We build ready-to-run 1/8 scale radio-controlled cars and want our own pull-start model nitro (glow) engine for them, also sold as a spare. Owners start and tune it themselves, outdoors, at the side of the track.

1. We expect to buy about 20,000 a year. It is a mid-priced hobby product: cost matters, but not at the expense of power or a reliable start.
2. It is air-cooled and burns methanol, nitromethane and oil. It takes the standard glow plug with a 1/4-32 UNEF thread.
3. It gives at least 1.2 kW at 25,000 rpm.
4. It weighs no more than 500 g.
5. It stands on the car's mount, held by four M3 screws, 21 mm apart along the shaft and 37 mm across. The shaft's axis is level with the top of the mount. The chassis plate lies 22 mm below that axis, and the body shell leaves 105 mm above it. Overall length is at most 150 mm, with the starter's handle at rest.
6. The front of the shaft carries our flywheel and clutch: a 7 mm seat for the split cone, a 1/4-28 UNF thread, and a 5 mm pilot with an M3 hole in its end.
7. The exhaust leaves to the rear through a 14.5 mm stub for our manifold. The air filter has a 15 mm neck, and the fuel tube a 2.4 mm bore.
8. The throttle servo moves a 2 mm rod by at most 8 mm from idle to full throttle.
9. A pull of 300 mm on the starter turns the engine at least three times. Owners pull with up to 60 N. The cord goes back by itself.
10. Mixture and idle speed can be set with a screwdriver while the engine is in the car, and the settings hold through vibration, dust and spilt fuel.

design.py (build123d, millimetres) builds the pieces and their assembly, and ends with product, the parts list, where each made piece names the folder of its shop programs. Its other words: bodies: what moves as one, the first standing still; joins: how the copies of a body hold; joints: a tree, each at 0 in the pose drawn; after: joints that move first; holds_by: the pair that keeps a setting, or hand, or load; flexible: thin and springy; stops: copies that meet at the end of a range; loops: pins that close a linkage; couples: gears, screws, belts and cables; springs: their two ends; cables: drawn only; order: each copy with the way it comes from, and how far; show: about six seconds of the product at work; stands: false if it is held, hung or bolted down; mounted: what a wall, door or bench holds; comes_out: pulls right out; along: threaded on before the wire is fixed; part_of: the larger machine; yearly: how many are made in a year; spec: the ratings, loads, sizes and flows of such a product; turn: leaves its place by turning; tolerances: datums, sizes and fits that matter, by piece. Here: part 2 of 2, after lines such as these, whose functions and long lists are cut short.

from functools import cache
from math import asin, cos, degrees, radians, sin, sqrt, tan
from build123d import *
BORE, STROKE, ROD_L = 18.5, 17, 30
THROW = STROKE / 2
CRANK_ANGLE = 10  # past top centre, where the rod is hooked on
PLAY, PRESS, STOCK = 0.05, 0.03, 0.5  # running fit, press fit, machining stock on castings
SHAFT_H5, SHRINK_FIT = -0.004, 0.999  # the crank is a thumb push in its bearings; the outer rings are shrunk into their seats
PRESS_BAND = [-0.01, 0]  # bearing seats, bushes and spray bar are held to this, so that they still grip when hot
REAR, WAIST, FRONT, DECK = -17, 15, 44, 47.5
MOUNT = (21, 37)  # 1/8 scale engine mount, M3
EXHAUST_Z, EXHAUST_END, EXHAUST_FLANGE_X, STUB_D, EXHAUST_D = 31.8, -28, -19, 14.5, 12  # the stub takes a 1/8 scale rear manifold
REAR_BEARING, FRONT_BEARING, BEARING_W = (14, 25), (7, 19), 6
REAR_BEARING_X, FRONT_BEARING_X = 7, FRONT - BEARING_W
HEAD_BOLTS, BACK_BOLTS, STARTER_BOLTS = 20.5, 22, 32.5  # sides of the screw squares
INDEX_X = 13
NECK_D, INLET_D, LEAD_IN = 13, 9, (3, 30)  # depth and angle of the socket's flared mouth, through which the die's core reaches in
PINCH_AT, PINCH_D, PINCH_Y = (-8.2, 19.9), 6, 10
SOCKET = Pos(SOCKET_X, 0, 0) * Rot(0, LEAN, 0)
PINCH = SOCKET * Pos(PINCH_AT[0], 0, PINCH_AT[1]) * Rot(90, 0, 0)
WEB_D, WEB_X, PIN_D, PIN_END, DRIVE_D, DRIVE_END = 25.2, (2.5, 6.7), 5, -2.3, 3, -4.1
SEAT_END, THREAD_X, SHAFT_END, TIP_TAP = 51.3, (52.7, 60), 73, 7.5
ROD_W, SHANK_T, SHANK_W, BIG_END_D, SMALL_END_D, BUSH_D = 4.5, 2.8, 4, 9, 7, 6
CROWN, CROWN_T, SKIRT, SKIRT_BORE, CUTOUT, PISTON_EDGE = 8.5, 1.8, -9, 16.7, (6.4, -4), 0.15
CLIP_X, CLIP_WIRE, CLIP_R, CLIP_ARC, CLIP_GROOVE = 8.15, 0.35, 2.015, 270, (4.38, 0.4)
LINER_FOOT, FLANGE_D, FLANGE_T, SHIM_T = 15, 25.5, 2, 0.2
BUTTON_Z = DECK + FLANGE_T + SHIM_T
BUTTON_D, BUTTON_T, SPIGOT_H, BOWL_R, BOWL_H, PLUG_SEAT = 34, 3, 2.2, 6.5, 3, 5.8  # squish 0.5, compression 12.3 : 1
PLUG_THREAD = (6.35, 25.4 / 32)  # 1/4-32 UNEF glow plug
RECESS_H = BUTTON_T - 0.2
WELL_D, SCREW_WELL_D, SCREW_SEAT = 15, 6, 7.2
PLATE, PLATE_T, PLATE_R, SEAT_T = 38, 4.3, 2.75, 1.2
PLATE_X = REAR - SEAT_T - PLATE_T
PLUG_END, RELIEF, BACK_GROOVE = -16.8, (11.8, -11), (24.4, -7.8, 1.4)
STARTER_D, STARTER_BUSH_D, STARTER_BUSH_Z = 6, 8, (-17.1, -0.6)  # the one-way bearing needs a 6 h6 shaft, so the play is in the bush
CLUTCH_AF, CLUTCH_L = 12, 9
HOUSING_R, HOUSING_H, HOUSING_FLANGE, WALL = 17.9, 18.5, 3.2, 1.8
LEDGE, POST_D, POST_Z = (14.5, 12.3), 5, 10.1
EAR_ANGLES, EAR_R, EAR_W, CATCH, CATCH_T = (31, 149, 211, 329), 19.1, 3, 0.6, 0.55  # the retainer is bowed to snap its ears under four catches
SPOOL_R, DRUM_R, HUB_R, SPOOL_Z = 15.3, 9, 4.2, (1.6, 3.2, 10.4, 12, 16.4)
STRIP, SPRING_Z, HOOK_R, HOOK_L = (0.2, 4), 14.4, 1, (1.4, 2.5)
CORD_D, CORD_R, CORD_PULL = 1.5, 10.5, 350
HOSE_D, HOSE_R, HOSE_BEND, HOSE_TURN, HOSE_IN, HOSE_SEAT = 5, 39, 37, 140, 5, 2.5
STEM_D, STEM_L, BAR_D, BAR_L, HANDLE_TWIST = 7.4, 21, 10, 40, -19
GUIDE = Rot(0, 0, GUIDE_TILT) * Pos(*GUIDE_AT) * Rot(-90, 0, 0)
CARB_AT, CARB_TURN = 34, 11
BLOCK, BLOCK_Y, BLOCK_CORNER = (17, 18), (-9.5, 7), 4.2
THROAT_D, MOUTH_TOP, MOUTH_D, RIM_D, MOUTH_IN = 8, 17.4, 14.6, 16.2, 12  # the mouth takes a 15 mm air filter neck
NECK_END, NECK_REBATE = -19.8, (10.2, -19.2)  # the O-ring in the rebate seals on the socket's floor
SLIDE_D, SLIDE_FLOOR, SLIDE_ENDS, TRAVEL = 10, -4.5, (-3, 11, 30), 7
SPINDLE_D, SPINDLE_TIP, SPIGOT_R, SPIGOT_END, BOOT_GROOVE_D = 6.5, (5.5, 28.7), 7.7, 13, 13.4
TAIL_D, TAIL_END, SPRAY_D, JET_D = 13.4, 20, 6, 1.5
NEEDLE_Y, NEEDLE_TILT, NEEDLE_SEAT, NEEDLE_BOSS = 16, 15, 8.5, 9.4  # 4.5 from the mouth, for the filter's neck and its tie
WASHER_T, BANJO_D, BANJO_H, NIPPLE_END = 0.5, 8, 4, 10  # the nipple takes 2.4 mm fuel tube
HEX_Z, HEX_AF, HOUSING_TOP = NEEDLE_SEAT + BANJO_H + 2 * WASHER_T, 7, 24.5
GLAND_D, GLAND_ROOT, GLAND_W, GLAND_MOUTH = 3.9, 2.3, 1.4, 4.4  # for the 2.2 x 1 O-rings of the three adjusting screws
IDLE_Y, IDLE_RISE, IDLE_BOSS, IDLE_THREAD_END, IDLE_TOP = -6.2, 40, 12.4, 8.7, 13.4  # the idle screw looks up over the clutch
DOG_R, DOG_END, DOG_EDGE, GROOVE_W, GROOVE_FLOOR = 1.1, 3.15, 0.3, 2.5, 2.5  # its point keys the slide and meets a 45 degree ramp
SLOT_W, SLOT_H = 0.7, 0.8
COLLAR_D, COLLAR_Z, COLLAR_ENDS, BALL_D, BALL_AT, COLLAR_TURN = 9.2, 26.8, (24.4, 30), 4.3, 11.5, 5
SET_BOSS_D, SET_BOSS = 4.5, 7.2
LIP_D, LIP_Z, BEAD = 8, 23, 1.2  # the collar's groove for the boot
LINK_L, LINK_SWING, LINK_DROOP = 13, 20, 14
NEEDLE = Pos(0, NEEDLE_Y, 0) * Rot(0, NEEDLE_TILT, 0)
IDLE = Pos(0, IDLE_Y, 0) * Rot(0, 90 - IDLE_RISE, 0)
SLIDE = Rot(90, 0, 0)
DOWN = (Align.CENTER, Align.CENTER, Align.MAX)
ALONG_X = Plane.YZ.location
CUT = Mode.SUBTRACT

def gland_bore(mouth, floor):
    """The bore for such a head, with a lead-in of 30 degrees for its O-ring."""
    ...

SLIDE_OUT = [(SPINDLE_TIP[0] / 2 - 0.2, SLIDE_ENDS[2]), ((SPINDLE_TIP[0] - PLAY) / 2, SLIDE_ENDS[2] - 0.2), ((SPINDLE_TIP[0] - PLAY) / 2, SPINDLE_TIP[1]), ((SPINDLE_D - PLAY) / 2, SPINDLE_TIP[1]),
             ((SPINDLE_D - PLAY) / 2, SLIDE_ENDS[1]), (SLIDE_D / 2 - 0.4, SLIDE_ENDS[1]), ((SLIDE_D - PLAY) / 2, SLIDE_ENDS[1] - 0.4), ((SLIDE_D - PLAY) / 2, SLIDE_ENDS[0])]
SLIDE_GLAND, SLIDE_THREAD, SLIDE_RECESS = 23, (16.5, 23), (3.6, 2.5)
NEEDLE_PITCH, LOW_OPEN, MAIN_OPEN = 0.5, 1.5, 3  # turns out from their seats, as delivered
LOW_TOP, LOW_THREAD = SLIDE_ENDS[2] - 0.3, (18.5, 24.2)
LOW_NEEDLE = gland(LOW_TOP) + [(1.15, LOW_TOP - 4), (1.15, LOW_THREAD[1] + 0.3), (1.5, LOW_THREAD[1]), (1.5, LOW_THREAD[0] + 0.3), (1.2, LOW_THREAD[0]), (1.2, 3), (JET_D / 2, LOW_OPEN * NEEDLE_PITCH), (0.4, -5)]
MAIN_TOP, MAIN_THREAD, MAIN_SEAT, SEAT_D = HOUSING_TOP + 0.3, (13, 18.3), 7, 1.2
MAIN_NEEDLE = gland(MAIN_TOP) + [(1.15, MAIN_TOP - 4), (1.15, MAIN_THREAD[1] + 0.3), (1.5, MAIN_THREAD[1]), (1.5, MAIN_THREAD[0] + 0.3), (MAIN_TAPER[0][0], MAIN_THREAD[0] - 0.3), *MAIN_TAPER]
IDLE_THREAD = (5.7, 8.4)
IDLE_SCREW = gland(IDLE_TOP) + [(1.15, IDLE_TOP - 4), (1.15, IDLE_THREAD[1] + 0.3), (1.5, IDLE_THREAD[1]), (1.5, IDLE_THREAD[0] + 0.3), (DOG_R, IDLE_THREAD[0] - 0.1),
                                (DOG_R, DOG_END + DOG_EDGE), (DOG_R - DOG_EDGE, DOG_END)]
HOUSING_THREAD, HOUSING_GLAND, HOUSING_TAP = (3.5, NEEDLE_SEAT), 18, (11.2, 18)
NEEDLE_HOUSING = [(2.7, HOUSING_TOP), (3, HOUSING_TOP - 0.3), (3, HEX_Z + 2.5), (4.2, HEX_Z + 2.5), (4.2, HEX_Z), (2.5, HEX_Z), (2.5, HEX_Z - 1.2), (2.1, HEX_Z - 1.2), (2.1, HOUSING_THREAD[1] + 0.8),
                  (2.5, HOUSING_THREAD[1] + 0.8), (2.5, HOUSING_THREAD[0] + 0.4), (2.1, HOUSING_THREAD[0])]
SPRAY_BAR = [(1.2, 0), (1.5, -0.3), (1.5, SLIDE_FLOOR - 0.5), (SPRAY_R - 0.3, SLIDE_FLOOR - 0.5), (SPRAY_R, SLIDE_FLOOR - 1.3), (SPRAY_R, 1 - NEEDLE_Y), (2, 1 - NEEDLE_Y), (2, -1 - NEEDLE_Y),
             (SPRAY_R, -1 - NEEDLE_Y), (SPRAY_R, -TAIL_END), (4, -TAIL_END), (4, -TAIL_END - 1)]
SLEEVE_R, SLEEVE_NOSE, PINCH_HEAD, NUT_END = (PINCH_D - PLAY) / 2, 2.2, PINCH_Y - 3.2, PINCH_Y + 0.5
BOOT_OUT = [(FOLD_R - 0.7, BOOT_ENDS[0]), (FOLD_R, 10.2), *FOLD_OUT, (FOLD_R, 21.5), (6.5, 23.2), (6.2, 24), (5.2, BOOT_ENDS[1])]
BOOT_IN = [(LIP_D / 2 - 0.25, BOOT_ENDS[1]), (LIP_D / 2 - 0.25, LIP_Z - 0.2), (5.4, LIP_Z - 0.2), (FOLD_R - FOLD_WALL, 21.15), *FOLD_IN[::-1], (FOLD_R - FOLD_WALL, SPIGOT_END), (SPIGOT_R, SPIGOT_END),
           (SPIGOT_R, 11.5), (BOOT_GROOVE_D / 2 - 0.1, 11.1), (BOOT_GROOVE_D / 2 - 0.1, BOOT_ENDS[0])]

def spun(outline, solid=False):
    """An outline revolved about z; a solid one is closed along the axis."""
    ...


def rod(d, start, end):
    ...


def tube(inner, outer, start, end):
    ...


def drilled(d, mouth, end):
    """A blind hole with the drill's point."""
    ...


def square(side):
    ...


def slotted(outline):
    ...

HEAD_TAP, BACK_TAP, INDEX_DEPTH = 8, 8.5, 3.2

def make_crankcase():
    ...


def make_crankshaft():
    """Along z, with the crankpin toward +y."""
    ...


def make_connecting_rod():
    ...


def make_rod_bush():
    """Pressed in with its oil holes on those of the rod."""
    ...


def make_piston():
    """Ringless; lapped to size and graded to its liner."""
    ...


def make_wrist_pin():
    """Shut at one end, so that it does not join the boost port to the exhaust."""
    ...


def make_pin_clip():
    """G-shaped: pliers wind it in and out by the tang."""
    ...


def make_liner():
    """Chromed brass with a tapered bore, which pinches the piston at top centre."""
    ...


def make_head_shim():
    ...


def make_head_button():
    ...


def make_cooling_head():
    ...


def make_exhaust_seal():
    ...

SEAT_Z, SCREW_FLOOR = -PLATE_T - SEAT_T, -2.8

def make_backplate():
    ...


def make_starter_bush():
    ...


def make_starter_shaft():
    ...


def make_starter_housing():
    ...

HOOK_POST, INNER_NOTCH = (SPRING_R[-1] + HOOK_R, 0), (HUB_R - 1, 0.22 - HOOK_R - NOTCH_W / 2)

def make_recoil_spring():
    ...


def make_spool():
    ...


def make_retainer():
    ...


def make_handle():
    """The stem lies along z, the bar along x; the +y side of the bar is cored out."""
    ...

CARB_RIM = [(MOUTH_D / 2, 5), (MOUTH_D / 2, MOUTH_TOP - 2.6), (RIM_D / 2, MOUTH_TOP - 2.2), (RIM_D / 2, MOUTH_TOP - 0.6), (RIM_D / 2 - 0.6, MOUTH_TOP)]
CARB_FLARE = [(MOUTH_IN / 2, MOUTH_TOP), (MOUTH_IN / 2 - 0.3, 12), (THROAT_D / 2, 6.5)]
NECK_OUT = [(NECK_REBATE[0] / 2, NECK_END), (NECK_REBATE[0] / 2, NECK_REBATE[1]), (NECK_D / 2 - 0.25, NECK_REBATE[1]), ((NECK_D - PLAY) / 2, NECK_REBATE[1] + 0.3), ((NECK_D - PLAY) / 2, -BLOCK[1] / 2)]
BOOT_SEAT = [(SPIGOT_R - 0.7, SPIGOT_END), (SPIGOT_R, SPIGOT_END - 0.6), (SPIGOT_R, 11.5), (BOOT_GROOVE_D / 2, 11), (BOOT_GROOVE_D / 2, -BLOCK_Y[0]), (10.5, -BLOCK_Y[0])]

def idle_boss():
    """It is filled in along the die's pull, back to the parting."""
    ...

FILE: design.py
def carb_casting():
    """As cast: the die parts through the throat and slide axes."""
    length = BLOCK_Y[1] - BLOCK_Y[0] + STOCK
    with BuildPart() as body:
        with BuildSketch(Plane.XZ.offset(-BLOCK_Y[1])):
            Rectangle(*BLOCK)
            chamfer(vertices(), BLOCK_CORNER)
        extrude(amount=length)
        with BuildSketch(Plane.YZ):
            with Locations((BLOCK_Y[1] - length / 2, 0)):
                Rectangle(length, BLOCK[1])
        extrude(amount=BLOCK[0], both=True, taper=2, mode=Mode.INTERSECT)
        add(spun([(3, NECK_END - STOCK), (NECK_D / 2 + STOCK, NECK_END - 0.3), (NECK_D / 2 + STOCK, -4), *CARB_RIM], True))
        add(SLIDE * spun([(TAIL_D / 2 - 1.5, -TAIL_END), (TAIL_D / 2, 1.5 - TAIL_END, -1.6), (TAIL_D / 2, 0), (SPIGOT_R + STOCK, 0), (SPIGOT_R + STOCK, SPIGOT_END - 0.3), BOOT_SEAT[0]], True))
        with BuildSketch():  # boss of the main needle
            SlotCenterPoint((1.1, NEEDLE_Y), (0, NEEDLE_Y), BANJO_D - 0.2)
        extrude(amount=NEEDLE_BOSS)
        add(idle_boss())
    return body.part


def make_carburettor_body():
    casting = carb_casting()
    with BuildPart() as body:
        add(casting)
        add(spun([(0, NECK_END - 1), (0, NECK_END), *NECK_OUT, (15, NECK_OUT[-1][1]), (15, NECK_END - 1)]), mode=CUT)
        add(SLIDE * spun([*BOOT_SEAT, (BOOT_SEAT[-1][0], SPIGOT_END)]), mode=CUT)
        add(spun([*CARB_FLARE, (THROAT_D / 2, NECK_END)], True), mode=CUT)
        add([SLIDE * rod(SLIDE_D, SLIDE_FLOOR, SPIGOT_END), SLIDE * rod(SPRAY_D, -TAIL_END, SLIDE_FLOOR)], mode=CUT)
        add([NEEDLE * rod(10, NEEDLE_SEAT, 12), NEEDLE * rod(5, 0, NEEDLE_SEAT)], mode=CUT)
        add([IDLE * rod(3, 0, IDLE_THREAD_END), IDLE * gland_bore(IDLE_BOSS, IDLE_THREAD_END)], mode=CUT)
    return body.part


def groove_ends(x):
    """Centres of the round ends of the slide's groove at the height x: the stop at full throttle, and the idle ramp."""
    return -IDLE_Y - TRAVEL - DOG_R + GROOVE_W / 2, -IDLE_Y + DOG_R - DOG_EDGE + x - DOG_END - GROOVE_W / 2


def make_slide():
    with BuildPart() as slide:
        add(spun(SLIDE_OUT, True))
        add([gland_bore(SLIDE_ENDS[2], SLIDE_GLAND), rod(3, *SLIDE_THREAD), rod(2.5, SLIDE_ENDS[0], SLIDE_GLAND), rod(SLIDE_RECESS[0], SLIDE_ENDS[0], SLIDE_RECESS[1])], mode=CUT)
        for x in (GROOVE_FLOOR, SLIDE_D / 2):
            stop, ramp = groove_ends(x)
            with BuildSketch(Plane.YZ.offset(x)):
                with Locations((0, (stop + ramp) / 2)):
                    SlotCenterToCenter(ramp - stop, GROOVE_W, rotation=90)
        loft(mode=CUT)
    return slide.part


def make_low_speed_needle():
    return slotted(LOW_NEEDLE)


def make_main_needle():
    return slotted(MAIN_NEEDLE)


def make_idle_screw():
    return slotted(IDLE_SCREW)


FEED_Z, FEED_D = NEEDLE_SEAT + WASHER_T + BANJO_H / 2, 1.2


def make_needle_housing():
    with BuildPart() as housing:
        add(spun(NEEDLE_HOUSING, True))
        with BuildSketch():
            RegularPolygon(HEX_AF / 2, 6, major_radius=False)
        extrude(amount=HOUSING_TOP, mode=Mode.INTERSECT)
        add([gland_bore(HOUSING_TOP, HOUSING_GLAND), rod(3, *HOUSING_TAP), drilled(2.5, HOUSING_TOP, MAIN_SEAT + 0.4), rod(SEAT_D, 0, HOUSING_TOP)], mode=CUT)
        add(Pos(0, 0, FEED_Z) * SLIDE * rod(FEED_D, 0, 4), mode=CUT)
    return housing.part


def make_spray_bar():
    with BuildPart() as bar:
        add(spun(SPRAY_BAR, True))
        add([drilled(JET_D, 0, -NEEDLE_Y - 1), Pos(0, 0, -NEEDLE_Y) * SLIDE * rod(FEED_D, -4, 0)], mode=CUT)
    return bar.part


def make_banjo():
    """Turned along its nipple as a ball, then milled flat on both sides and drilled across."""
    h = BANJO_H / 2
    with BuildPart() as banjo:
        Sphere(BANJO_D / 2)
        add(ALONG_X * spun([(1.4, 3), (1.4, NIPPLE_END - 3.4), (1.85, NIPPLE_END - 3.3), (1.85, NIPPLE_END - 2), (1.25, NIPPLE_END)], True))
        Box(3 * BANJO_D, 2 * BANJO_D, BANJO_H, mode=Mode.INTERSECT)
        add([rod(5.1, -h, h), ALONG_X * rod(1.4, 0, NIPPLE_END)], mode=CUT)
    return banjo.part


def make_boot():
    return spun(BOOT_OUT + BOOT_IN)


# The boot's bead and groove are turned, so that no parting line crosses them
BEAD_R, BEAD_END = LIP_D / 2 + BEAD, LIP_Z - 1.2
LIP_SEAT = [(BEAD_R - 0.6, BEAD_END), (BEAD_R, BEAD_END + 0.6), (BEAD_R, LIP_Z), (LIP_D / 2, LIP_Z), (LIP_D / 2, COLLAR_ENDS[0]), (BEAD_R + 1, COLLAR_ENDS[0])]

def collar_casting():
    r, end = COLLAR_D / 2, COLLAR_ENDS[1]
    with BuildPart() as collar:
        add(spun([(BEAD_R + STOCK, BEAD_END), (BEAD_R + STOCK, LIP_Z + STOCK), (r, LIP_Z + STOCK), (r, end - 1.3), (r - 1.1, end, -2.5)], True))
        add(Pos(0, 0, COLLAR_Z) * Rot(-90, 0, 0) * spun([(2.1, 3), (2.1, r - 0.3), (1.25, r + 1.9, 3.5), (1.1, BALL_AT)], True))
        add(Pos(0, 0, COLLAR_Z) * SLIDE * rod(SET_BOSS_D, 3, SET_BOSS))
        with Locations((0, BALL_AT, COLLAR_Z)):
            Sphere(BALL_D / 2, rotation=(90, 0, 0))
    return collar.part


def make_ball_collar():
    casting = collar_casting()
    with BuildPart() as collar:
        add(casting)
        add([rod(SPINDLE_D, 0, SPINDLE_TIP[1]), rod(SPINDLE_TIP[0], 0, COLLAR_ENDS[1]), Pos(0, 0, COLLAR_Z) * SLIDE * rod(3, 0, COLLAR_D)], mode=CUT)
        add(spun([*LIP_SEAT, (LIP_SEAT[-1][0], BEAD_END)]), mode=CUT)
    return collar.part


def cotter(bore, end):
    """A sleeve scalloped across one side, which keys it on the carburettor's neck."""
    return tube(bore, 2 * SLEEVE_R, SLEEVE_NOSE, end) - Pos(-PINCH_AT[0], 0) * SLIDE * rod(NECK_D, -PINCH_D, PINCH_D)


def make_pinch_sleeve():
    return cotter(3.2, PINCH_HEAD)


def make_pinch_nut():
    return cotter(3, NUT_END) - Pos(0, 0, NUT_END) * Box(SLOT_W, PINCH_D, SLOT_H, align=DOWN)


# Bought parts
def screw(d, length, head, key, depth):
    with BuildPart() as part:
        add(spun([(0.38 * d, -length), (d / 2, 0.12 * d - length), (d / 2, 0), *head], True))
        with BuildSketch(Plane.XY.offset(head[-1][1] if head else 0)):
            if key:
                RegularPolygon(key / 2, 6, major_radius=False)
            else:
                Rectangle(2.6, 0.6)
                Rectangle(0.6, 2.6)
        extrude(amount=-depth, mode=CUT)
    return part.part


def cap_screw(d, length, head_d, key):
    return screw(d, length, [(head_d / 2, 0), (head_d / 2, 0.9 * d), (head_d / 2 - 0.08 * d, d)], key, 0.55 * d)


def o_ring(bore, cord):
    return Torus((bore + cord) / 2, cord / 2)


def bearing_rings(bore, outside):
    split = bore + 0.32 * (outside - bore)
    return [spun([(r + c, 0), (r, 0.3), (r, BEARING_W - 0.3), (r + c, BEARING_W), (race, BEARING_W), (race, 0)]) for r, c, race in ((bore / 2, 0.3, split / 2), (outside / 2, -0.3, split / 2 + 0.05))]


def make_glow_plug():
    with BuildPart() as plug:
        add(spun([(PLUG_THREAD[0] / 2, -5), (PLUG_THREAD[0] / 2, 0), (4.5, 0), (4.5, 0.5), (3, 0.5), (3, 5.5), (1.8, 5.5), (1.8, 6.2), (0.9, 6.2), (0.9, 8.5), (1.3, 9), (1.3, 10.5)], True))
        with BuildSketch(Plane.XY.offset(0.5)):
            RegularPolygon(4, 6, major_radius=False)
        extrude(amount=3.5)
        add(rod(3, -5, -1.5), mode=CUT)
    return plug.part


def make_one_way_bearing():
    with BuildPart() as clutch:
        with BuildSketch():
            RegularPolygon(CLUTCH_AF / 2, 6, major_radius=False)
            Circle((STARTER_D + PLAY) / 2, mode=CUT)  # its rollers are left out
        extrude(amount=CLUTCH_L)
    return clutch.part


def make_cord_sleeve():
    with BuildPart() as hose:
        with BuildLine(Plane.XZ) as path:
            Line((0, -HOSE_SEAT), (0, 0))
            arc = JernArc((0, 0), (0, 1), HOSE_R, HOSE_BEND)
            Line(arc @ 1, arc @ 1 + (arc % 1) * HOSE_IN)
        with BuildSketch(Plane.XY.offset(-HOSE_SEAT)):
            Circle(HOSE_D / 2)
            Circle(1.2, mode=CUT)
        sweep(path=path.line)
    return hose.part


def make_ball_link():
    """The cup opens toward -z; the shank lies along x."""
    with BuildPart() as link:
        Sphere(BALL_D / 2 + 0.7)
        with BuildSketch(Plane.YZ):
            RegularPolygon(1.9, 6, major_radius=False)
        extrude(amount=LINK_L - 1)
        add(ALONG_X * spun([(2.5, LINK_L - 2), (2.5, LINK_L - 0.5), (2, LINK_L)], True))
        Sphere((BALL_D - PRESS) / 2, mode=CUT)
        add([rod(7, -4, -1.7), rod(BALL_D - 0.6, -4, 0), ALONG_X * rod(1.8, 5, LINK_L)], mode=CUT)
    return link.part


# Places
ENGINE = Pos(0, 0, PLATE / 2)
PIN_Y, PIN_Z = -THROW * sin(radians(CRANK_ANGLE)), THROW * cos(radians(CRANK_ANGLE))
WRIST_Z = PIN_Z + sqrt(ROD_L**2 - PIN_Y**2)
AXLE = ENGINE * ALONG_X
ROD_AT = AXLE * Pos(PIN_Y, PIN_Z) * Rot(0, 0, 90 + degrees(asin(PIN_Y / ROD_L)))
WRIST = AXLE * Pos(0, WRIST_Z)
HEAD = ENGINE * Pos(0, 0, BUTTON_Z + BUTTON_T - RECESS_H)
STARTER = ENGINE * Plane((PLATE_X, 0, 0), (0, -1, 0), (-1, 0, 0)).location
HOSE = STARTER * GUIDE * Rot(0, 0, HOSE_TURN)
HANDLE = HOSE * Pos(-HOSE_R, 0, 0) * Rot(0, -HOSE_BEND, 0) * Pos(HOSE_R, 0, 0) * Rot(0, 0, HANDLE_TWIST)
CARB = ENGINE * SOCKET * Pos(0, 0, CARB_AT) * Rot(0, 0, CARB_TURN)
COLLAR = CARB * SLIDE * Rot(0, 0, COLLAR_TURN)
STALK = COLLAR * Pos(0, 0, COLLAR_Z) * Rot(-90, 0, 0)

if __name__ == "__main__":
    rear_inner, rear_outer = bearing_rings(*REAR_BEARING)
    front_inner, front_outer = bearing_rings(*FRONT_BEARING)
    long_screw, back_screw = cap_screw(3, 16, 5.5, 2.5), cap_screw(2.5, 10, 4.5, 2)
    pan_screw = screw(2.5, 6, [(2.5, 0), (2.5, 0.9), (1.45, 2.1, -1.8)], 0, 1.2)
    tip_screw = screw(3, 6, [(3, 0), (3, 1.6, -1), (1.9, 3.4)], 2, 1.8)
    clip, needle_ring, washer = make_pin_clip(), o_ring(2.2, 1), tube(5.1, BANJO_D, 0, WASHER_T)
    assembly = Compound(children=[
        ENGINE * make_crankcase(),  # Crankcase-1
        AXLE * Pos(0, 0, REAR_BEARING_X) * rear_outer,  # Rear bearing outer ring-1
        AXLE * Pos(0, 0, REAR_BEARING_X) * rear_inner,  # Rear bearing inner ring-1
        AXLE * Pos(0, 0, FRONT_BEARING_X) * front_outer,  # Front bearing outer ring-1
        AXLE * Pos(0, 0, FRONT_BEARING_X) * front_inner,  # Front bearing inner ring-1
        AXLE * Rot(0, 0, CRANK_ANGLE) * make_crankshaft(),  # Crankshaft-1
        AXLE * Pos(0, 0, SHAFT_END) * tip_screw,  # Tip screw-1
        ROD_AT * make_connecting_rod(),  # Connecting rod-1
        ROD_AT * Rot(180, 0, 0) * make_rod_bush(),  # Rod bush-1
        ENGINE * Pos(0, 0, WRIST_Z) * make_piston(),  # Piston-1
        WRIST * make_wrist_pin(),  # Wrist pin-1
        *[WRIST * Pos(0, 0, x) * clip for x in (CLIP_X, -CLIP_X)],  # Pin clip
        ENGINE * Pos(INDEX_X, 0, DECK - INDEX_DEPTH) * spun([(0.8, 0), (1, 0.2), (1, 4.8), (0.8, 5)], True),  # Index pin-1
        ENGINE * make_liner(),  # Liner-1
        ENGINE * Pos(0, 0, DECK + FLANGE_T) * make_head_shim(),  # Head shim-1
        ENGINE * Pos(0, 0, BUTTON_Z) * make_head_button(),  # Head button-1
        ENGINE * Pos(0, 0, BUTTON_Z + PLUG_SEAT) * make_glow_plug(),  # Glow plug-1
        HEAD * make_cooling_head(),  # Cooling head-1
        *[HEAD * Pos(x, y, SCREW_SEAT) * long_screw for x, y in square(HEAD_BOLTS)],  # Head screw
        ENGINE * Pos(EXHAUST_FLANGE_X, 0, EXHAUST_Z) * Rot(0, -90, 0) * make_exhaust_seal(),  # Exhaust seal-1
        STARTER * make_backplate(),  # Backplate-1
        STARTER * Pos(0, 0, BACK_GROOVE[1] + BACK_GROOVE[2] / 2) * o_ring(24, 1),  # Backplate O-ring-1
        STARTER * make_starter_bush(),  # Starter bush-1
        *[STARTER * Pos(x, y, SCREW_FLOOR) * back_screw for x, y in square(BACK_BOLTS)],  # Backplate screw
        STARTER * Rot(0, 0, -CRANK_ANGLE) * make_starter_shaft(),  # Starter shaft-1
        STARTER * make_one_way_bearing(),  # One-way bearing-1
        STARTER * make_spool(),  # Spool-1
        STARTER * Pos(0, 0, SPRING_Z) * make_recoil_spring(),  # Recoil spring-1
        STARTER * Pos(0, 0, CATCH_T) * make_retainer(),  # Retainer-1
        STARTER * make_starter_housing(),  # Starter housing-1
        *[STARTER * Pos(x, y, HOUSING_FLANGE) * pan_screw for x, y in square(STARTER_BOLTS)],  # Starter screw
        HOSE * make_cord_sleeve(),  # Cord sleeve-1
        HANDLE * make_handle(),  # Handle-1
        CARB * make_carburettor_body(),  # Carburettor body-1
        CARB * Pos(0, 0, NECK_REBATE[1] - 0.4) * o_ring(10, 1),  # Neck O-ring-1
        ENGINE * PINCH * make_pinch_sleeve(),  # Pinch sleeve-1
        ENGINE * PINCH * Rot(180, 0, 0) * make_pinch_nut(),  # Pinch nut-1
        ENGINE * PINCH * Pos(0, 0, PINCH_HEAD) * long_screw,  # Pinch screw-1
        CARB * SLIDE * make_spray_bar(),  # Spray bar-1
        CARB * SLIDE * Rot(0, 0, IDLE_RISE) * make_slide(),  # Slide-1
        CARB * SLIDE * Rot(0, 0, -30) * make_low_speed_needle(),  # Low-speed needle-1
        CARB * SLIDE * make_boot(),  # Boot-1
        COLLAR * make_ball_collar(),  # Ball collar-1
        STALK * Rot(180, 0, 0) * Pos(0, 0, (SPINDLE_D - PLAY) / 2 + 4) * screw(3, 4, [], 1.5, 1.5),  # Set screw-1
        STALK * Pos(0, 0, BALL_AT) * Rot(0, 0, 180 - LINK_SWING) * Rot(0, LINK_DROOP, 0) * make_ball_link(),  # Ball link-1
        CARB * IDLE * make_idle_screw(),  # Idle screw-1
        CARB * NEEDLE * make_needle_housing(),  # Needle housing-1
        CARB * NEEDLE * make_main_needle(),  # Main needle-1
        CARB * NEEDLE * Pos(0, 0, FEED_Z) * Rot(0, 0, 180) * make_banjo(),  # Banjo-1
        *[CARB * NEEDLE * Pos(0, 0, z) * washer for z in (NEEDLE_SEAT, HEX_Z - WASHER_T)],  # Banjo washer
        *[CARB * axis * Pos(0, 0, top - 2 - GLAND_W / 2) * needle_ring for axis, top in ((SLIDE, LOW_TOP), (NEEDLE, MAIN_TOP), (IDLE, IDLE_TOP))],  # Needle O-ring
    ])


def made(folder, material, finish, **more):
    return {"folder": folder, "material": material, "finish": finish, **more}


def thread(male, d, pitch, start, end, place=Location()):
    return {"male": male, "d": d, "pitch": pitch, "from": point(place, 0, 0, start), "to": point(place, 0, 0, end)}


def point(place, *at):
    return [round(v, 4) for v in (place * Pos(*at)).position]


def way(place, *along):
    return [round(v, 5) for v in (place * Pos(*along or (0, 0, 1))).position - place.position]


def put(names, side, travel):
    return {"put": names.split(", "), "from": side, "travel": travel}


def press_seats(*seats):
    return {"features": [{"at": at, "d": d, "size": PRESS_BAND} for d, at in seats]}


def four(name):
    return ", ".join(f"{name}-{k}" for k in range(1, 5))


CAST, STEEL, HARD, BRASS, NYLON = "aluminium A380", "free-cutting steel 11SMnPb30", "case-hardening steel 16MnCr5", "brass C360", "PA6-GF30"
CAST_GREY, BLACK = "#8b8c8e matt aluminium", "#1d1f23 plastic"
FORWARD, BACK, ABOVE = [1, 0, 0], [-1, 0, 0], [0, 0, 1]
SLIDE_WAY, NEEDLE_WAY, IDLE_WAY, PULL_WAY = way(CARB * SLIDE), way(CARB * NEEDLE), way(CARB * IDLE), way(HOSE)
SPOOL_RATIO = degrees(1 / CORD_R)
QUARTERS = [STARTER * Rot(0, 0, -90 - 90 * k) * Pos(CORD_R, 0, SPOOL_Z[1] + 0.85 + k * CORD_D / 6) for k in range(22)]  # the cord's turns on the drum
CORD = [*[["spool", point(at, 0, 0, 0), way(at, 0, -1, 0)] for at in QUARTERS], ["frame", point(HOSE, 0, 0, -9), PULL_WAY],
        ["handle", point(HOSE, 0, 0, 0), PULL_WAY], *[["handle", point(HANDLE, 0, 0, z), way(HANDLE)] for z in (0, STEM_L)]]

product = {
    "name": "Model glow engine",
    "yearly": 20000,
    "stands": False, "mounted": ["Crankcase-1"], "part_of": "1/8 scale model car",
    "pieces": {
        "Crankcase": made("crankcase", CAST, CAST_GREY),
        "Crankshaft": made("crankshaft", HARD, "bright steel"),
        "Connecting rod": made("connecting_rod", "aluminium 7075-T6", "aluminium"),
        "Rod bush": made("rod_bush", "phosphor bronze", "bronze"),
        "Piston": made("piston", CAST, "aluminium"),
        "Wrist pin": made("wrist_pin", HARD, "bright steel"),
        "Pin clip": made("pin_clip", "spring steel", "steel", flexible=True),
        "Liner": made("liner", BRASS, "chrome"),
        "Head shim": made("head_shim", "brass C260", "brass"),
        "Head button": made("head_button", "aluminium 6061-T6", "aluminium"),
        "Cooling head": made("cooling_head", "aluminium 6061-T6", "black anodised"),
        "Exhaust seal": made("exhaust_seal", "silicone", "#b8322a rubber"),
        "Backplate": made("backplate", CAST, CAST_GREY),
        "Starter bush": made("starter_bush", "phosphor bronze", "bronze"),
        "Starter shaft": made("starter_shaft", HARD, "bright steel"),
        "Spool": made("spool", NYLON, BLACK),
        "Recoil spring": made("recoil_spring", "stainless spring steel 301", "stainless steel", flexible=True),
        "Retainer": made("retainer", "PET", BLACK, flexible=True),
        "Starter housing": made("starter_housing", NYLON, BLACK),
        "Handle": made("handle", "PA6", BLACK),
        "Carburettor body": made("carburettor_body", CAST, CAST_GREY, threads=[thread(False, 5, 0.5, 3, NEEDLE_SEAT, NEEDLE), thread(False, 3, 0.5, SLIDE_D / 2, IDLE_THREAD_END, IDLE)]),
        "Pinch sleeve": made("pinch_sleeve", STEEL, "blackened steel"),
        "Pinch nut": made("pinch_nut", STEEL, "blackened steel"),
        "Spray bar": made("spray_bar", BRASS, "brass"),
        "Slide": made("slide", STEEL, "nickel", threads=[thread(False, 3, 0.5, *SLIDE_THREAD)]),
        "Low-speed needle": made("low_speed_needle", STEEL, "blackened steel", threads=[thread(True, 3, 0.5, *LOW_THREAD)]),
        "Main needle": made("main_needle", STEEL, "blackened steel", threads=[thread(True, 3, 0.5, *MAIN_THREAD)]),
        "Idle screw": made("idle_screw", STEEL, "blackened steel", threads=[thread(True, 3, 0.5, *IDLE_THREAD)]),
        "Needle housing": made("needle_housing", BRASS, "brass", threads=[thread(True, 5, 0.5, *HOUSING_THREAD), thread(False, 3, 0.5, *HOUSING_TAP)]),
        "Banjo": made("banjo", BRASS, "brass"),
        "Boot": made("boot", "silicone", "#2b2e33 rubber"),
        "Ball collar": made("ball_collar", "zinc", "black paint"),
        # The bearings' balls, cages and seals are left out
        **{f"{end} bearing {ring} ring": {"bought": name, "material": "bearing steel 100Cr6", "finish": "bright steel", "grams": grams * share}
           for end, name, grams in (("Rear", "open ball bearing 14 x 25 x 6 C3", 10), ("Front", "sealed ball bearing 607-2RS C3", 7.5)) for ring, share in (("inner", 0.3), ("outer", 0.7))},
        "Tip screw": {"bought": "flanged socket screw M3x6", "material": "steel", "finish": "blackened steel", "threads": [thread(True, 3, 0.5, 0, -6)]},  # with thread locker
        "Index pin": {"bought": "ISO2338 2x5"},
        "Glow plug": {"bought": "glow plug 1/4-32 UNEF 1.5 V with copper washer", "material": "steel", "finish": "nickel", "grams": 3, "threads": [thread(True, *PLUG_THREAD, 0, -5)]},
        "Head screw": {"bought": "ISO4762 M3x16", "finish": "blackened steel"},
        "Pinch screw": {"bought": "ISO4762 M3x16", "finish": "blackened steel"},
        "Backplate screw": {"bought": "ISO4762 M2.5x10", "finish": "blackened steel"},
        "Starter screw": {"bought": "ISO7045 M2.5x6", "finish": "nickel"},  # with thread locker
        "Set screw": {"bought": "ISO4026 M3x4", "finish": "blackened steel"},  # with thread locker
        "Backplate O-ring": {"bought": "ORING 24x1", "material": "rubber NBR"},
        "Neck O-ring": {"bought": "ORING 10x1", "material": "rubber NBR"},
        "Needle O-ring": {"bought": "ORING 2.2x1", "material": "rubber NBR"},
        "Banjo washer": {"bought": "sealing washer 5 x 8 x 0.5", "material": "aluminium", "finish": "aluminium"},
        "One-way bearing": {"bought": "one-way roller clutch bearing, 6 bore, 12 hexagon, 9 long", "material": "bearing steel 100Cr6", "finish": "blackened steel", "grams": 6},
        "Cord sleeve": {"bought": "rubber hose 5 x 2.4, 33 long", "material": "rubber NBR", "finish": "#2b2e33 rubber"},
        "Ball link": {"bought": "ball link 4.3 for a 2 mm rod", "material": "PA6", "finish": BLACK, "flexible": True},  # its thin cup springs over the ball
    },
    "bodies": {
        "frame": ["Crankcase-1"],
        "crank": ["Crankshaft-1", "Tip screw-1", "Rear bearing inner ring-1", "Front bearing inner ring-1"],
        "starter": ["Starter shaft-1"],
        "rod": ["Connecting rod-1", "Rod bush-1"],
        "piston": ["Piston-1", "Wrist pin-1", "Pin clip-1", "Pin clip-2"],  # the pin floats between its clips
        "spool": ["Spool-1", "One-way bearing-1"],
        "handle": ["Handle-1", "Cord sleeve-1"],
        "slide": ["Slide-1", "Ball collar-1", "Set screw-1"],
        "link": ["Ball link-1"],
        "low needle": ["Low-speed needle-1", "Needle O-ring-1"],
        "main needle": ["Main needle-1", "Needle O-ring-2"],
        "idle screw": ["Idle screw-1", "Needle O-ring-3"],
    },
    "joins": [
        *[[f"{end} bearing outer ring-1", "Crankcase-1", "press"] for end in ("Rear", "Front")],
        *[[f"{end} bearing inner ring-1", "Crankshaft-1", "press"] for end in ("Rear", "Front")],
        ["Index pin-1", "Crankcase-1", "press"], ["Rod bush-1", "Connecting rod-1", "press"], ["Starter bush-1", "Backplate-1", "press"],
        ["Spray bar-1", "Carburettor body-1", "press"], ["Cord sleeve-1", "Handle-1", "press"],
        ["Exhaust seal-1", "Crankcase-1", "press"],  # stretched over the stub
        ["Pin clip-1", "Piston-1", "snap"], ["Pin clip-2", "Piston-1", "snap"], ["Boot-1", "Carburettor body-1", "snap"], ["Retainer-1", "Starter housing-1", "snap"],
        ["Pinch sleeve-1", "Carburettor body-1", "clamp"], ["Pinch nut-1", "Carburettor body-1", "clamp"],
    ],

    "tolerances": {
        "Crankcase": press_seats(*[(d * SHRINK_FIT, [x + BEARING_W / 2, 0, 0]) for d, x in ((REAR_BEARING[1], REAR_BEARING_X), (FRONT_BEARING[1], FRONT_BEARING_X))]),
        "Rod bush": press_seats((BUSH_D + PRESS, [0, 0, 0])),
        "Starter bush": press_seats((STARTER_BUSH_D + PRESS, [0, 0, sum(STARTER_BUSH_Z) / 2])),
        "Spray bar": press_seats(*[(SPRAY_D + PRESS, [0, 0, z]) for z in (-NEEDLE_Y / 2, 1 - TAIL_END)]),
    },

    "joints": [
        {"name": "spool", "type": "hinge", "on": "frame", "moves": "spool", "at": point(STARTER, 0, 0, POST_Z), "axis": FORWARD},
        # Free one way only: the one-way bearing takes the starter shaft round with the spool, and lets it run on ahead
        {"name": "overrun", "type": "hinge", "on": "spool", "moves": "starter", "at": point(STARTER, 0, 0, 0), "axis": FORWARD},
        {"name": "crank", "type": "hinge", "on": "frame", "moves": "crank", "at": point(AXLE, 0, 0, REAR_BEARING_X), "axis": FORWARD},
        {"name": "big end", "type": "hinge", "on": "crank", "moves": "rod", "at": point(ROD_AT, 0, 0, 0), "axis": FORWARD},
        {"name": "piston", "type": "slide", "on": "frame", "moves": "piston", "at": point(WRIST, 0, 0, 0), "axis": ABOVE, "range": [ROD_L - THROW - WRIST_Z, ROD_L + THROW - WRIST_Z]},
        # The sleeve pulls right out of its guide, and the handle then hangs on the cord, whose end stops it
        {"name": "pull", "type": "slide", "on": "frame", "moves": "handle", "at": point(HOSE, 0, 0, 0), "axis": PULL_WAY, "range": [0, CORD_PULL], "comes_out": True},
        {"name": "throttle", "type": "slide", "on": "frame", "moves": "slide", "at": point(CARB, 0, 0, 0), "axis": SLIDE_WAY, "range": [0, TRAVEL]},
        {"name": "link", "type": "ball", "on": "slide", "moves": "link", "at": point(STALK, 0, 0, BALL_AT), "axis": way(STALK), "holds_by": ["Ball link-1", "Ball collar-1"],
         "range": {"tilt": [-5, 5], "lean": [-5, 5], "turn": [0, 220]}},  # it rocks 20 degrees each way from square, and stands 14 over
        {"name": "low needle", "type": "screw", "on": "slide", "moves": "low needle", "at": point(CARB, 0, 0, 0), "axis": SLIDE_WAY, "pitch": NEEDLE_PITCH, "range": [-360 * LOW_OPEN, 3600], "comes_out": True, "holds_by": ["Needle O-ring-1", "Slide-1"]},
        {"name": "main needle", "type": "screw", "on": "frame", "moves": "main needle", "at": point(CARB * NEEDLE, 0, 0, 0), "axis": NEEDLE_WAY, "pitch": NEEDLE_PITCH, "range": [-360 * MAIN_OPEN, 3960], "comes_out": True, "holds_by": ["Needle O-ring-2", "Needle housing-1"]},
        {"name": "idle", "type": "screw", "on": "frame", "moves": "idle screw", "at": point(CARB * IDLE, 0, 0, 0), "axis": IDLE_WAY, "pitch": NEEDLE_PITCH, "range": [-430, 2520], "after": {"throttle": 2}, "comes_out": True, "holds_by": ["Needle O-ring-3", "Carburettor body-1"]},
    ],
    "loops": [{"between": ["rod", "piston"], "at": point(WRIST, 0, 0, 0), "axis": FORWARD},
              {"between": ["starter", "crank"], "type": "slot", "at": point(AXLE, PIN_Y, PIN_Z, (PIN_END + DRIVE_END) / 2), "axis": FORWARD, "along": [0, PIN_Y / THROW, PIN_Z / THROW]}],
    "couples": [{"follows": "spool", "drive": "pull", "ratio": SPOOL_RATIO, "cable": True}],
    "stops": [
        {"joint": "throttle", "at": 0, "between": ["Slide-1", "Idle screw-1"]}, {"joint": "throttle", "at": TRAVEL, "between": ["Slide-1", "Idle screw-1"]},
        {"joint": "low needle", "at": -360 * LOW_OPEN, "between": ["Low-speed needle-1", "Spray bar-1"]},
        {"joint": "main needle", "at": -360 * MAIN_OPEN, "between": ["Main needle-1", "Needle housing-1"]},
        {"joint": "pull", "at": 0, "between": ["Cord sleeve-1", "Starter housing-1"]},
    ],
    "springs": [{"copy": "Recoil spring-1", "from": ["frame", point(STARTER, *HOOK_POST, SPRING_Z)], "to": ["spool", point(STARTER, *INNER_NOTCH, SPRING_Z)]},
                {"copy": "Boot-1", "from": ["frame", point(CARB * SLIDE, 0, 0, 11)], "to": ["slide", point(CARB * SLIDE, 0, 0, LIP_Z)]}],  # a bellows with no preload: the car's servo shuts the throttle
    "cables": [{"d": CORD_D, "finish": "black fabric", "through": CORD}],
    "order": [
        {"put": ["Crankcase-1"]},
        # The rear bearing is pressed on the crankshaft at the bench, with the web on the anvil. Both bearings drop into the warmed case: the crank takes the rear one home, and the front one then sets the crank back.
        {"group": "crank", "steps": [{"put": ["Crankshaft-1"]}, put("Rear bearing outer ring-1, Rear bearing inner ring-1", FORWARD, 70)]},
        put("@crank", BACK, 95), put("Front bearing outer ring-1, Front bearing inner ring-1", FORWARD, 40), put("Index pin-1", ABOVE, 6),
        {"group": "piston", "steps": [
            {"put": ["Piston-1"]}, put("Pin clip-1", FORWARD, 5), {"group": "rod", "steps": [{"put": ["Connecting rod-1"]}, put("Rod bush-1", FORWARD, 8)]},
            put("@rod", [0, 0, -1], 15), put("Wrist pin-1", BACK, 20), put("Pin clip-2", BACK, 5)]},
        # With the liner out, the rod slides back on the wrist pin and the piston leans in the case, which lets the big end over the crankpin.
        {"put": ["@piston"], "path": [[-6.4, 0, 0], [0, 0, 50]]},
        put("Liner-1", ABOVE, 36), put("Head shim-1", ABOVE, 5), put("Head button-1", ABOVE, 6), put("Glow plug-1", ABOVE, 8), put("Cooling head-1", ABOVE, 20), put(four("Head screw"), ABOVE, 56),
        {"group": "backplate", "steps": [{"put": ["Backplate-1"]}, put("Starter bush-1", FORWARD, 20), put("Backplate O-ring-1", FORWARD, 12), put("Starter shaft-1", FORWARD, 30)]},
        put("@backplate", BACK, 25), put(four("Backplate screw"), BACK, 15), put("One-way bearing-1", BACK, 12),
        # The cord is knotted into the spool, wound on and led out here, and the spring is given three and a half turns
        {"group": "starter", "steps": [{"put": ["Starter housing-1"]}, put("Recoil spring-1", FORWARD, 20), put("Spool-1", FORWARD, 20), put("Retainer-1", FORWARD, 5)]},
        put("@starter", BACK, 15), put(four("Starter screw"), BACK, 25), put("Exhaust seal-1", BACK, 12),
        {"group": "handle", "steps": [{"put": ["Handle-1"]}, put("Cord sleeve-1", way(HANDLE, 0, 0, -1), 8)]}, put("@handle", PULL_WAY, 80),
        {"group": "carburettor", "steps": [
            {"put": ["Carburettor body-1"]}, put("Spray bar-1", way(CARB, 0, 1, 0), 20), put("Neck O-ring-1", way(CARB, 0, 0, -1), 5), put("Slide-1", SLIDE_WAY, 20),
            {"group": "low needle", "steps": [{"put": ["Low-speed needle-1"]}, put("Needle O-ring-1", SLIDE_WAY, 5)]}, put("@low needle", SLIDE_WAY, 38),
            {"group": "idle screw", "steps": [{"put": ["Idle screw-1"]}, put("Needle O-ring-3", IDLE_WAY, 5)]}, put("@idle screw", IDLE_WAY, 10),
            put("Boot-1", SLIDE_WAY, 24), put("Ball collar-1", SLIDE_WAY, 8), put("Set screw-1", way(STALK, 0, 0, -1), 5), put("Ball link-1", way(STALK), 6),
            put("Banjo washer-1", NEEDLE_WAY, 15), put("Banjo-1", NEEDLE_WAY, 15), put("Banjo washer-2", NEEDLE_WAY, 15), put("Needle housing-1", NEEDLE_WAY, 15),
            {"group": "main needle", "steps": [{"put": ["Main needle-1"]}, put("Needle O-ring-2", NEEDLE_WAY, 5)]}, put("@main needle", NEEDLE_WAY, 20)]},
        put("@carburettor", way(CARB), 15), put("Pinch nut-1", [0, 1, 0], 10), put("Pinch sleeve-1", [0, -1, 0], 10), put("Pinch screw-1", [0, -1, 0], 22), put("Tip screw-1", FORWARD, 8),
    ],
    "spec": {
        "size": [None, None, 114], "grams": 436, "mates": [["Crankshaft-1", "1/4-28"], ["Head button-1", "1/4-32"], ["Crankcase-1", f"holes {MOUNT[1]}"]],
        "work": [{"drive": "pull", "by": "arm", "out": "crank", "travel": 1800, "newtons": 600}],
        "loads": [{"on": "Piston-1", "newtons": 900, "way": [0, 0, -1], "at": point(ENGINE, 0, 0, WRIST_Z + CROWN)}, {"joint": "pull", "newtons": 60}, {"joint": "crank", "newton_metres": 0.7}],
        "flows": [{"of": "air", "in": point(CARB, 0, 0, 8), "out": point(CARB, 0, 0, -12), "open": {"throttle": TRAVEL}},
                  {"of": "methanol fuel", "bar": 0.1, "in": point(CARB * NEEDLE, 1 - NIPPLE_END, 0, FEED_Z), "out": point(CARB * SLIDE, 0, 0, -1), "open": {"throttle": TRAVEL, "main needle": 1440}, "shut": {"main needle": -360 * MAIN_OPEN}}],
    },
    "show": [
        {"move": {"throttle": 2}, "seconds": 0.5}, {"move": {"pull": 125}, "seconds": 1.2},
        {"move": {"pull": 0, "overrun": 1440}, "seconds": 1.2, "steady": True}, {"move": {"throttle": TRAVEL, "overrun": 2880}, "seconds": 2, "steady": True},
        {"move": {"throttle": 0, "overrun": 3600}, "seconds": 1.2},
    ],
}
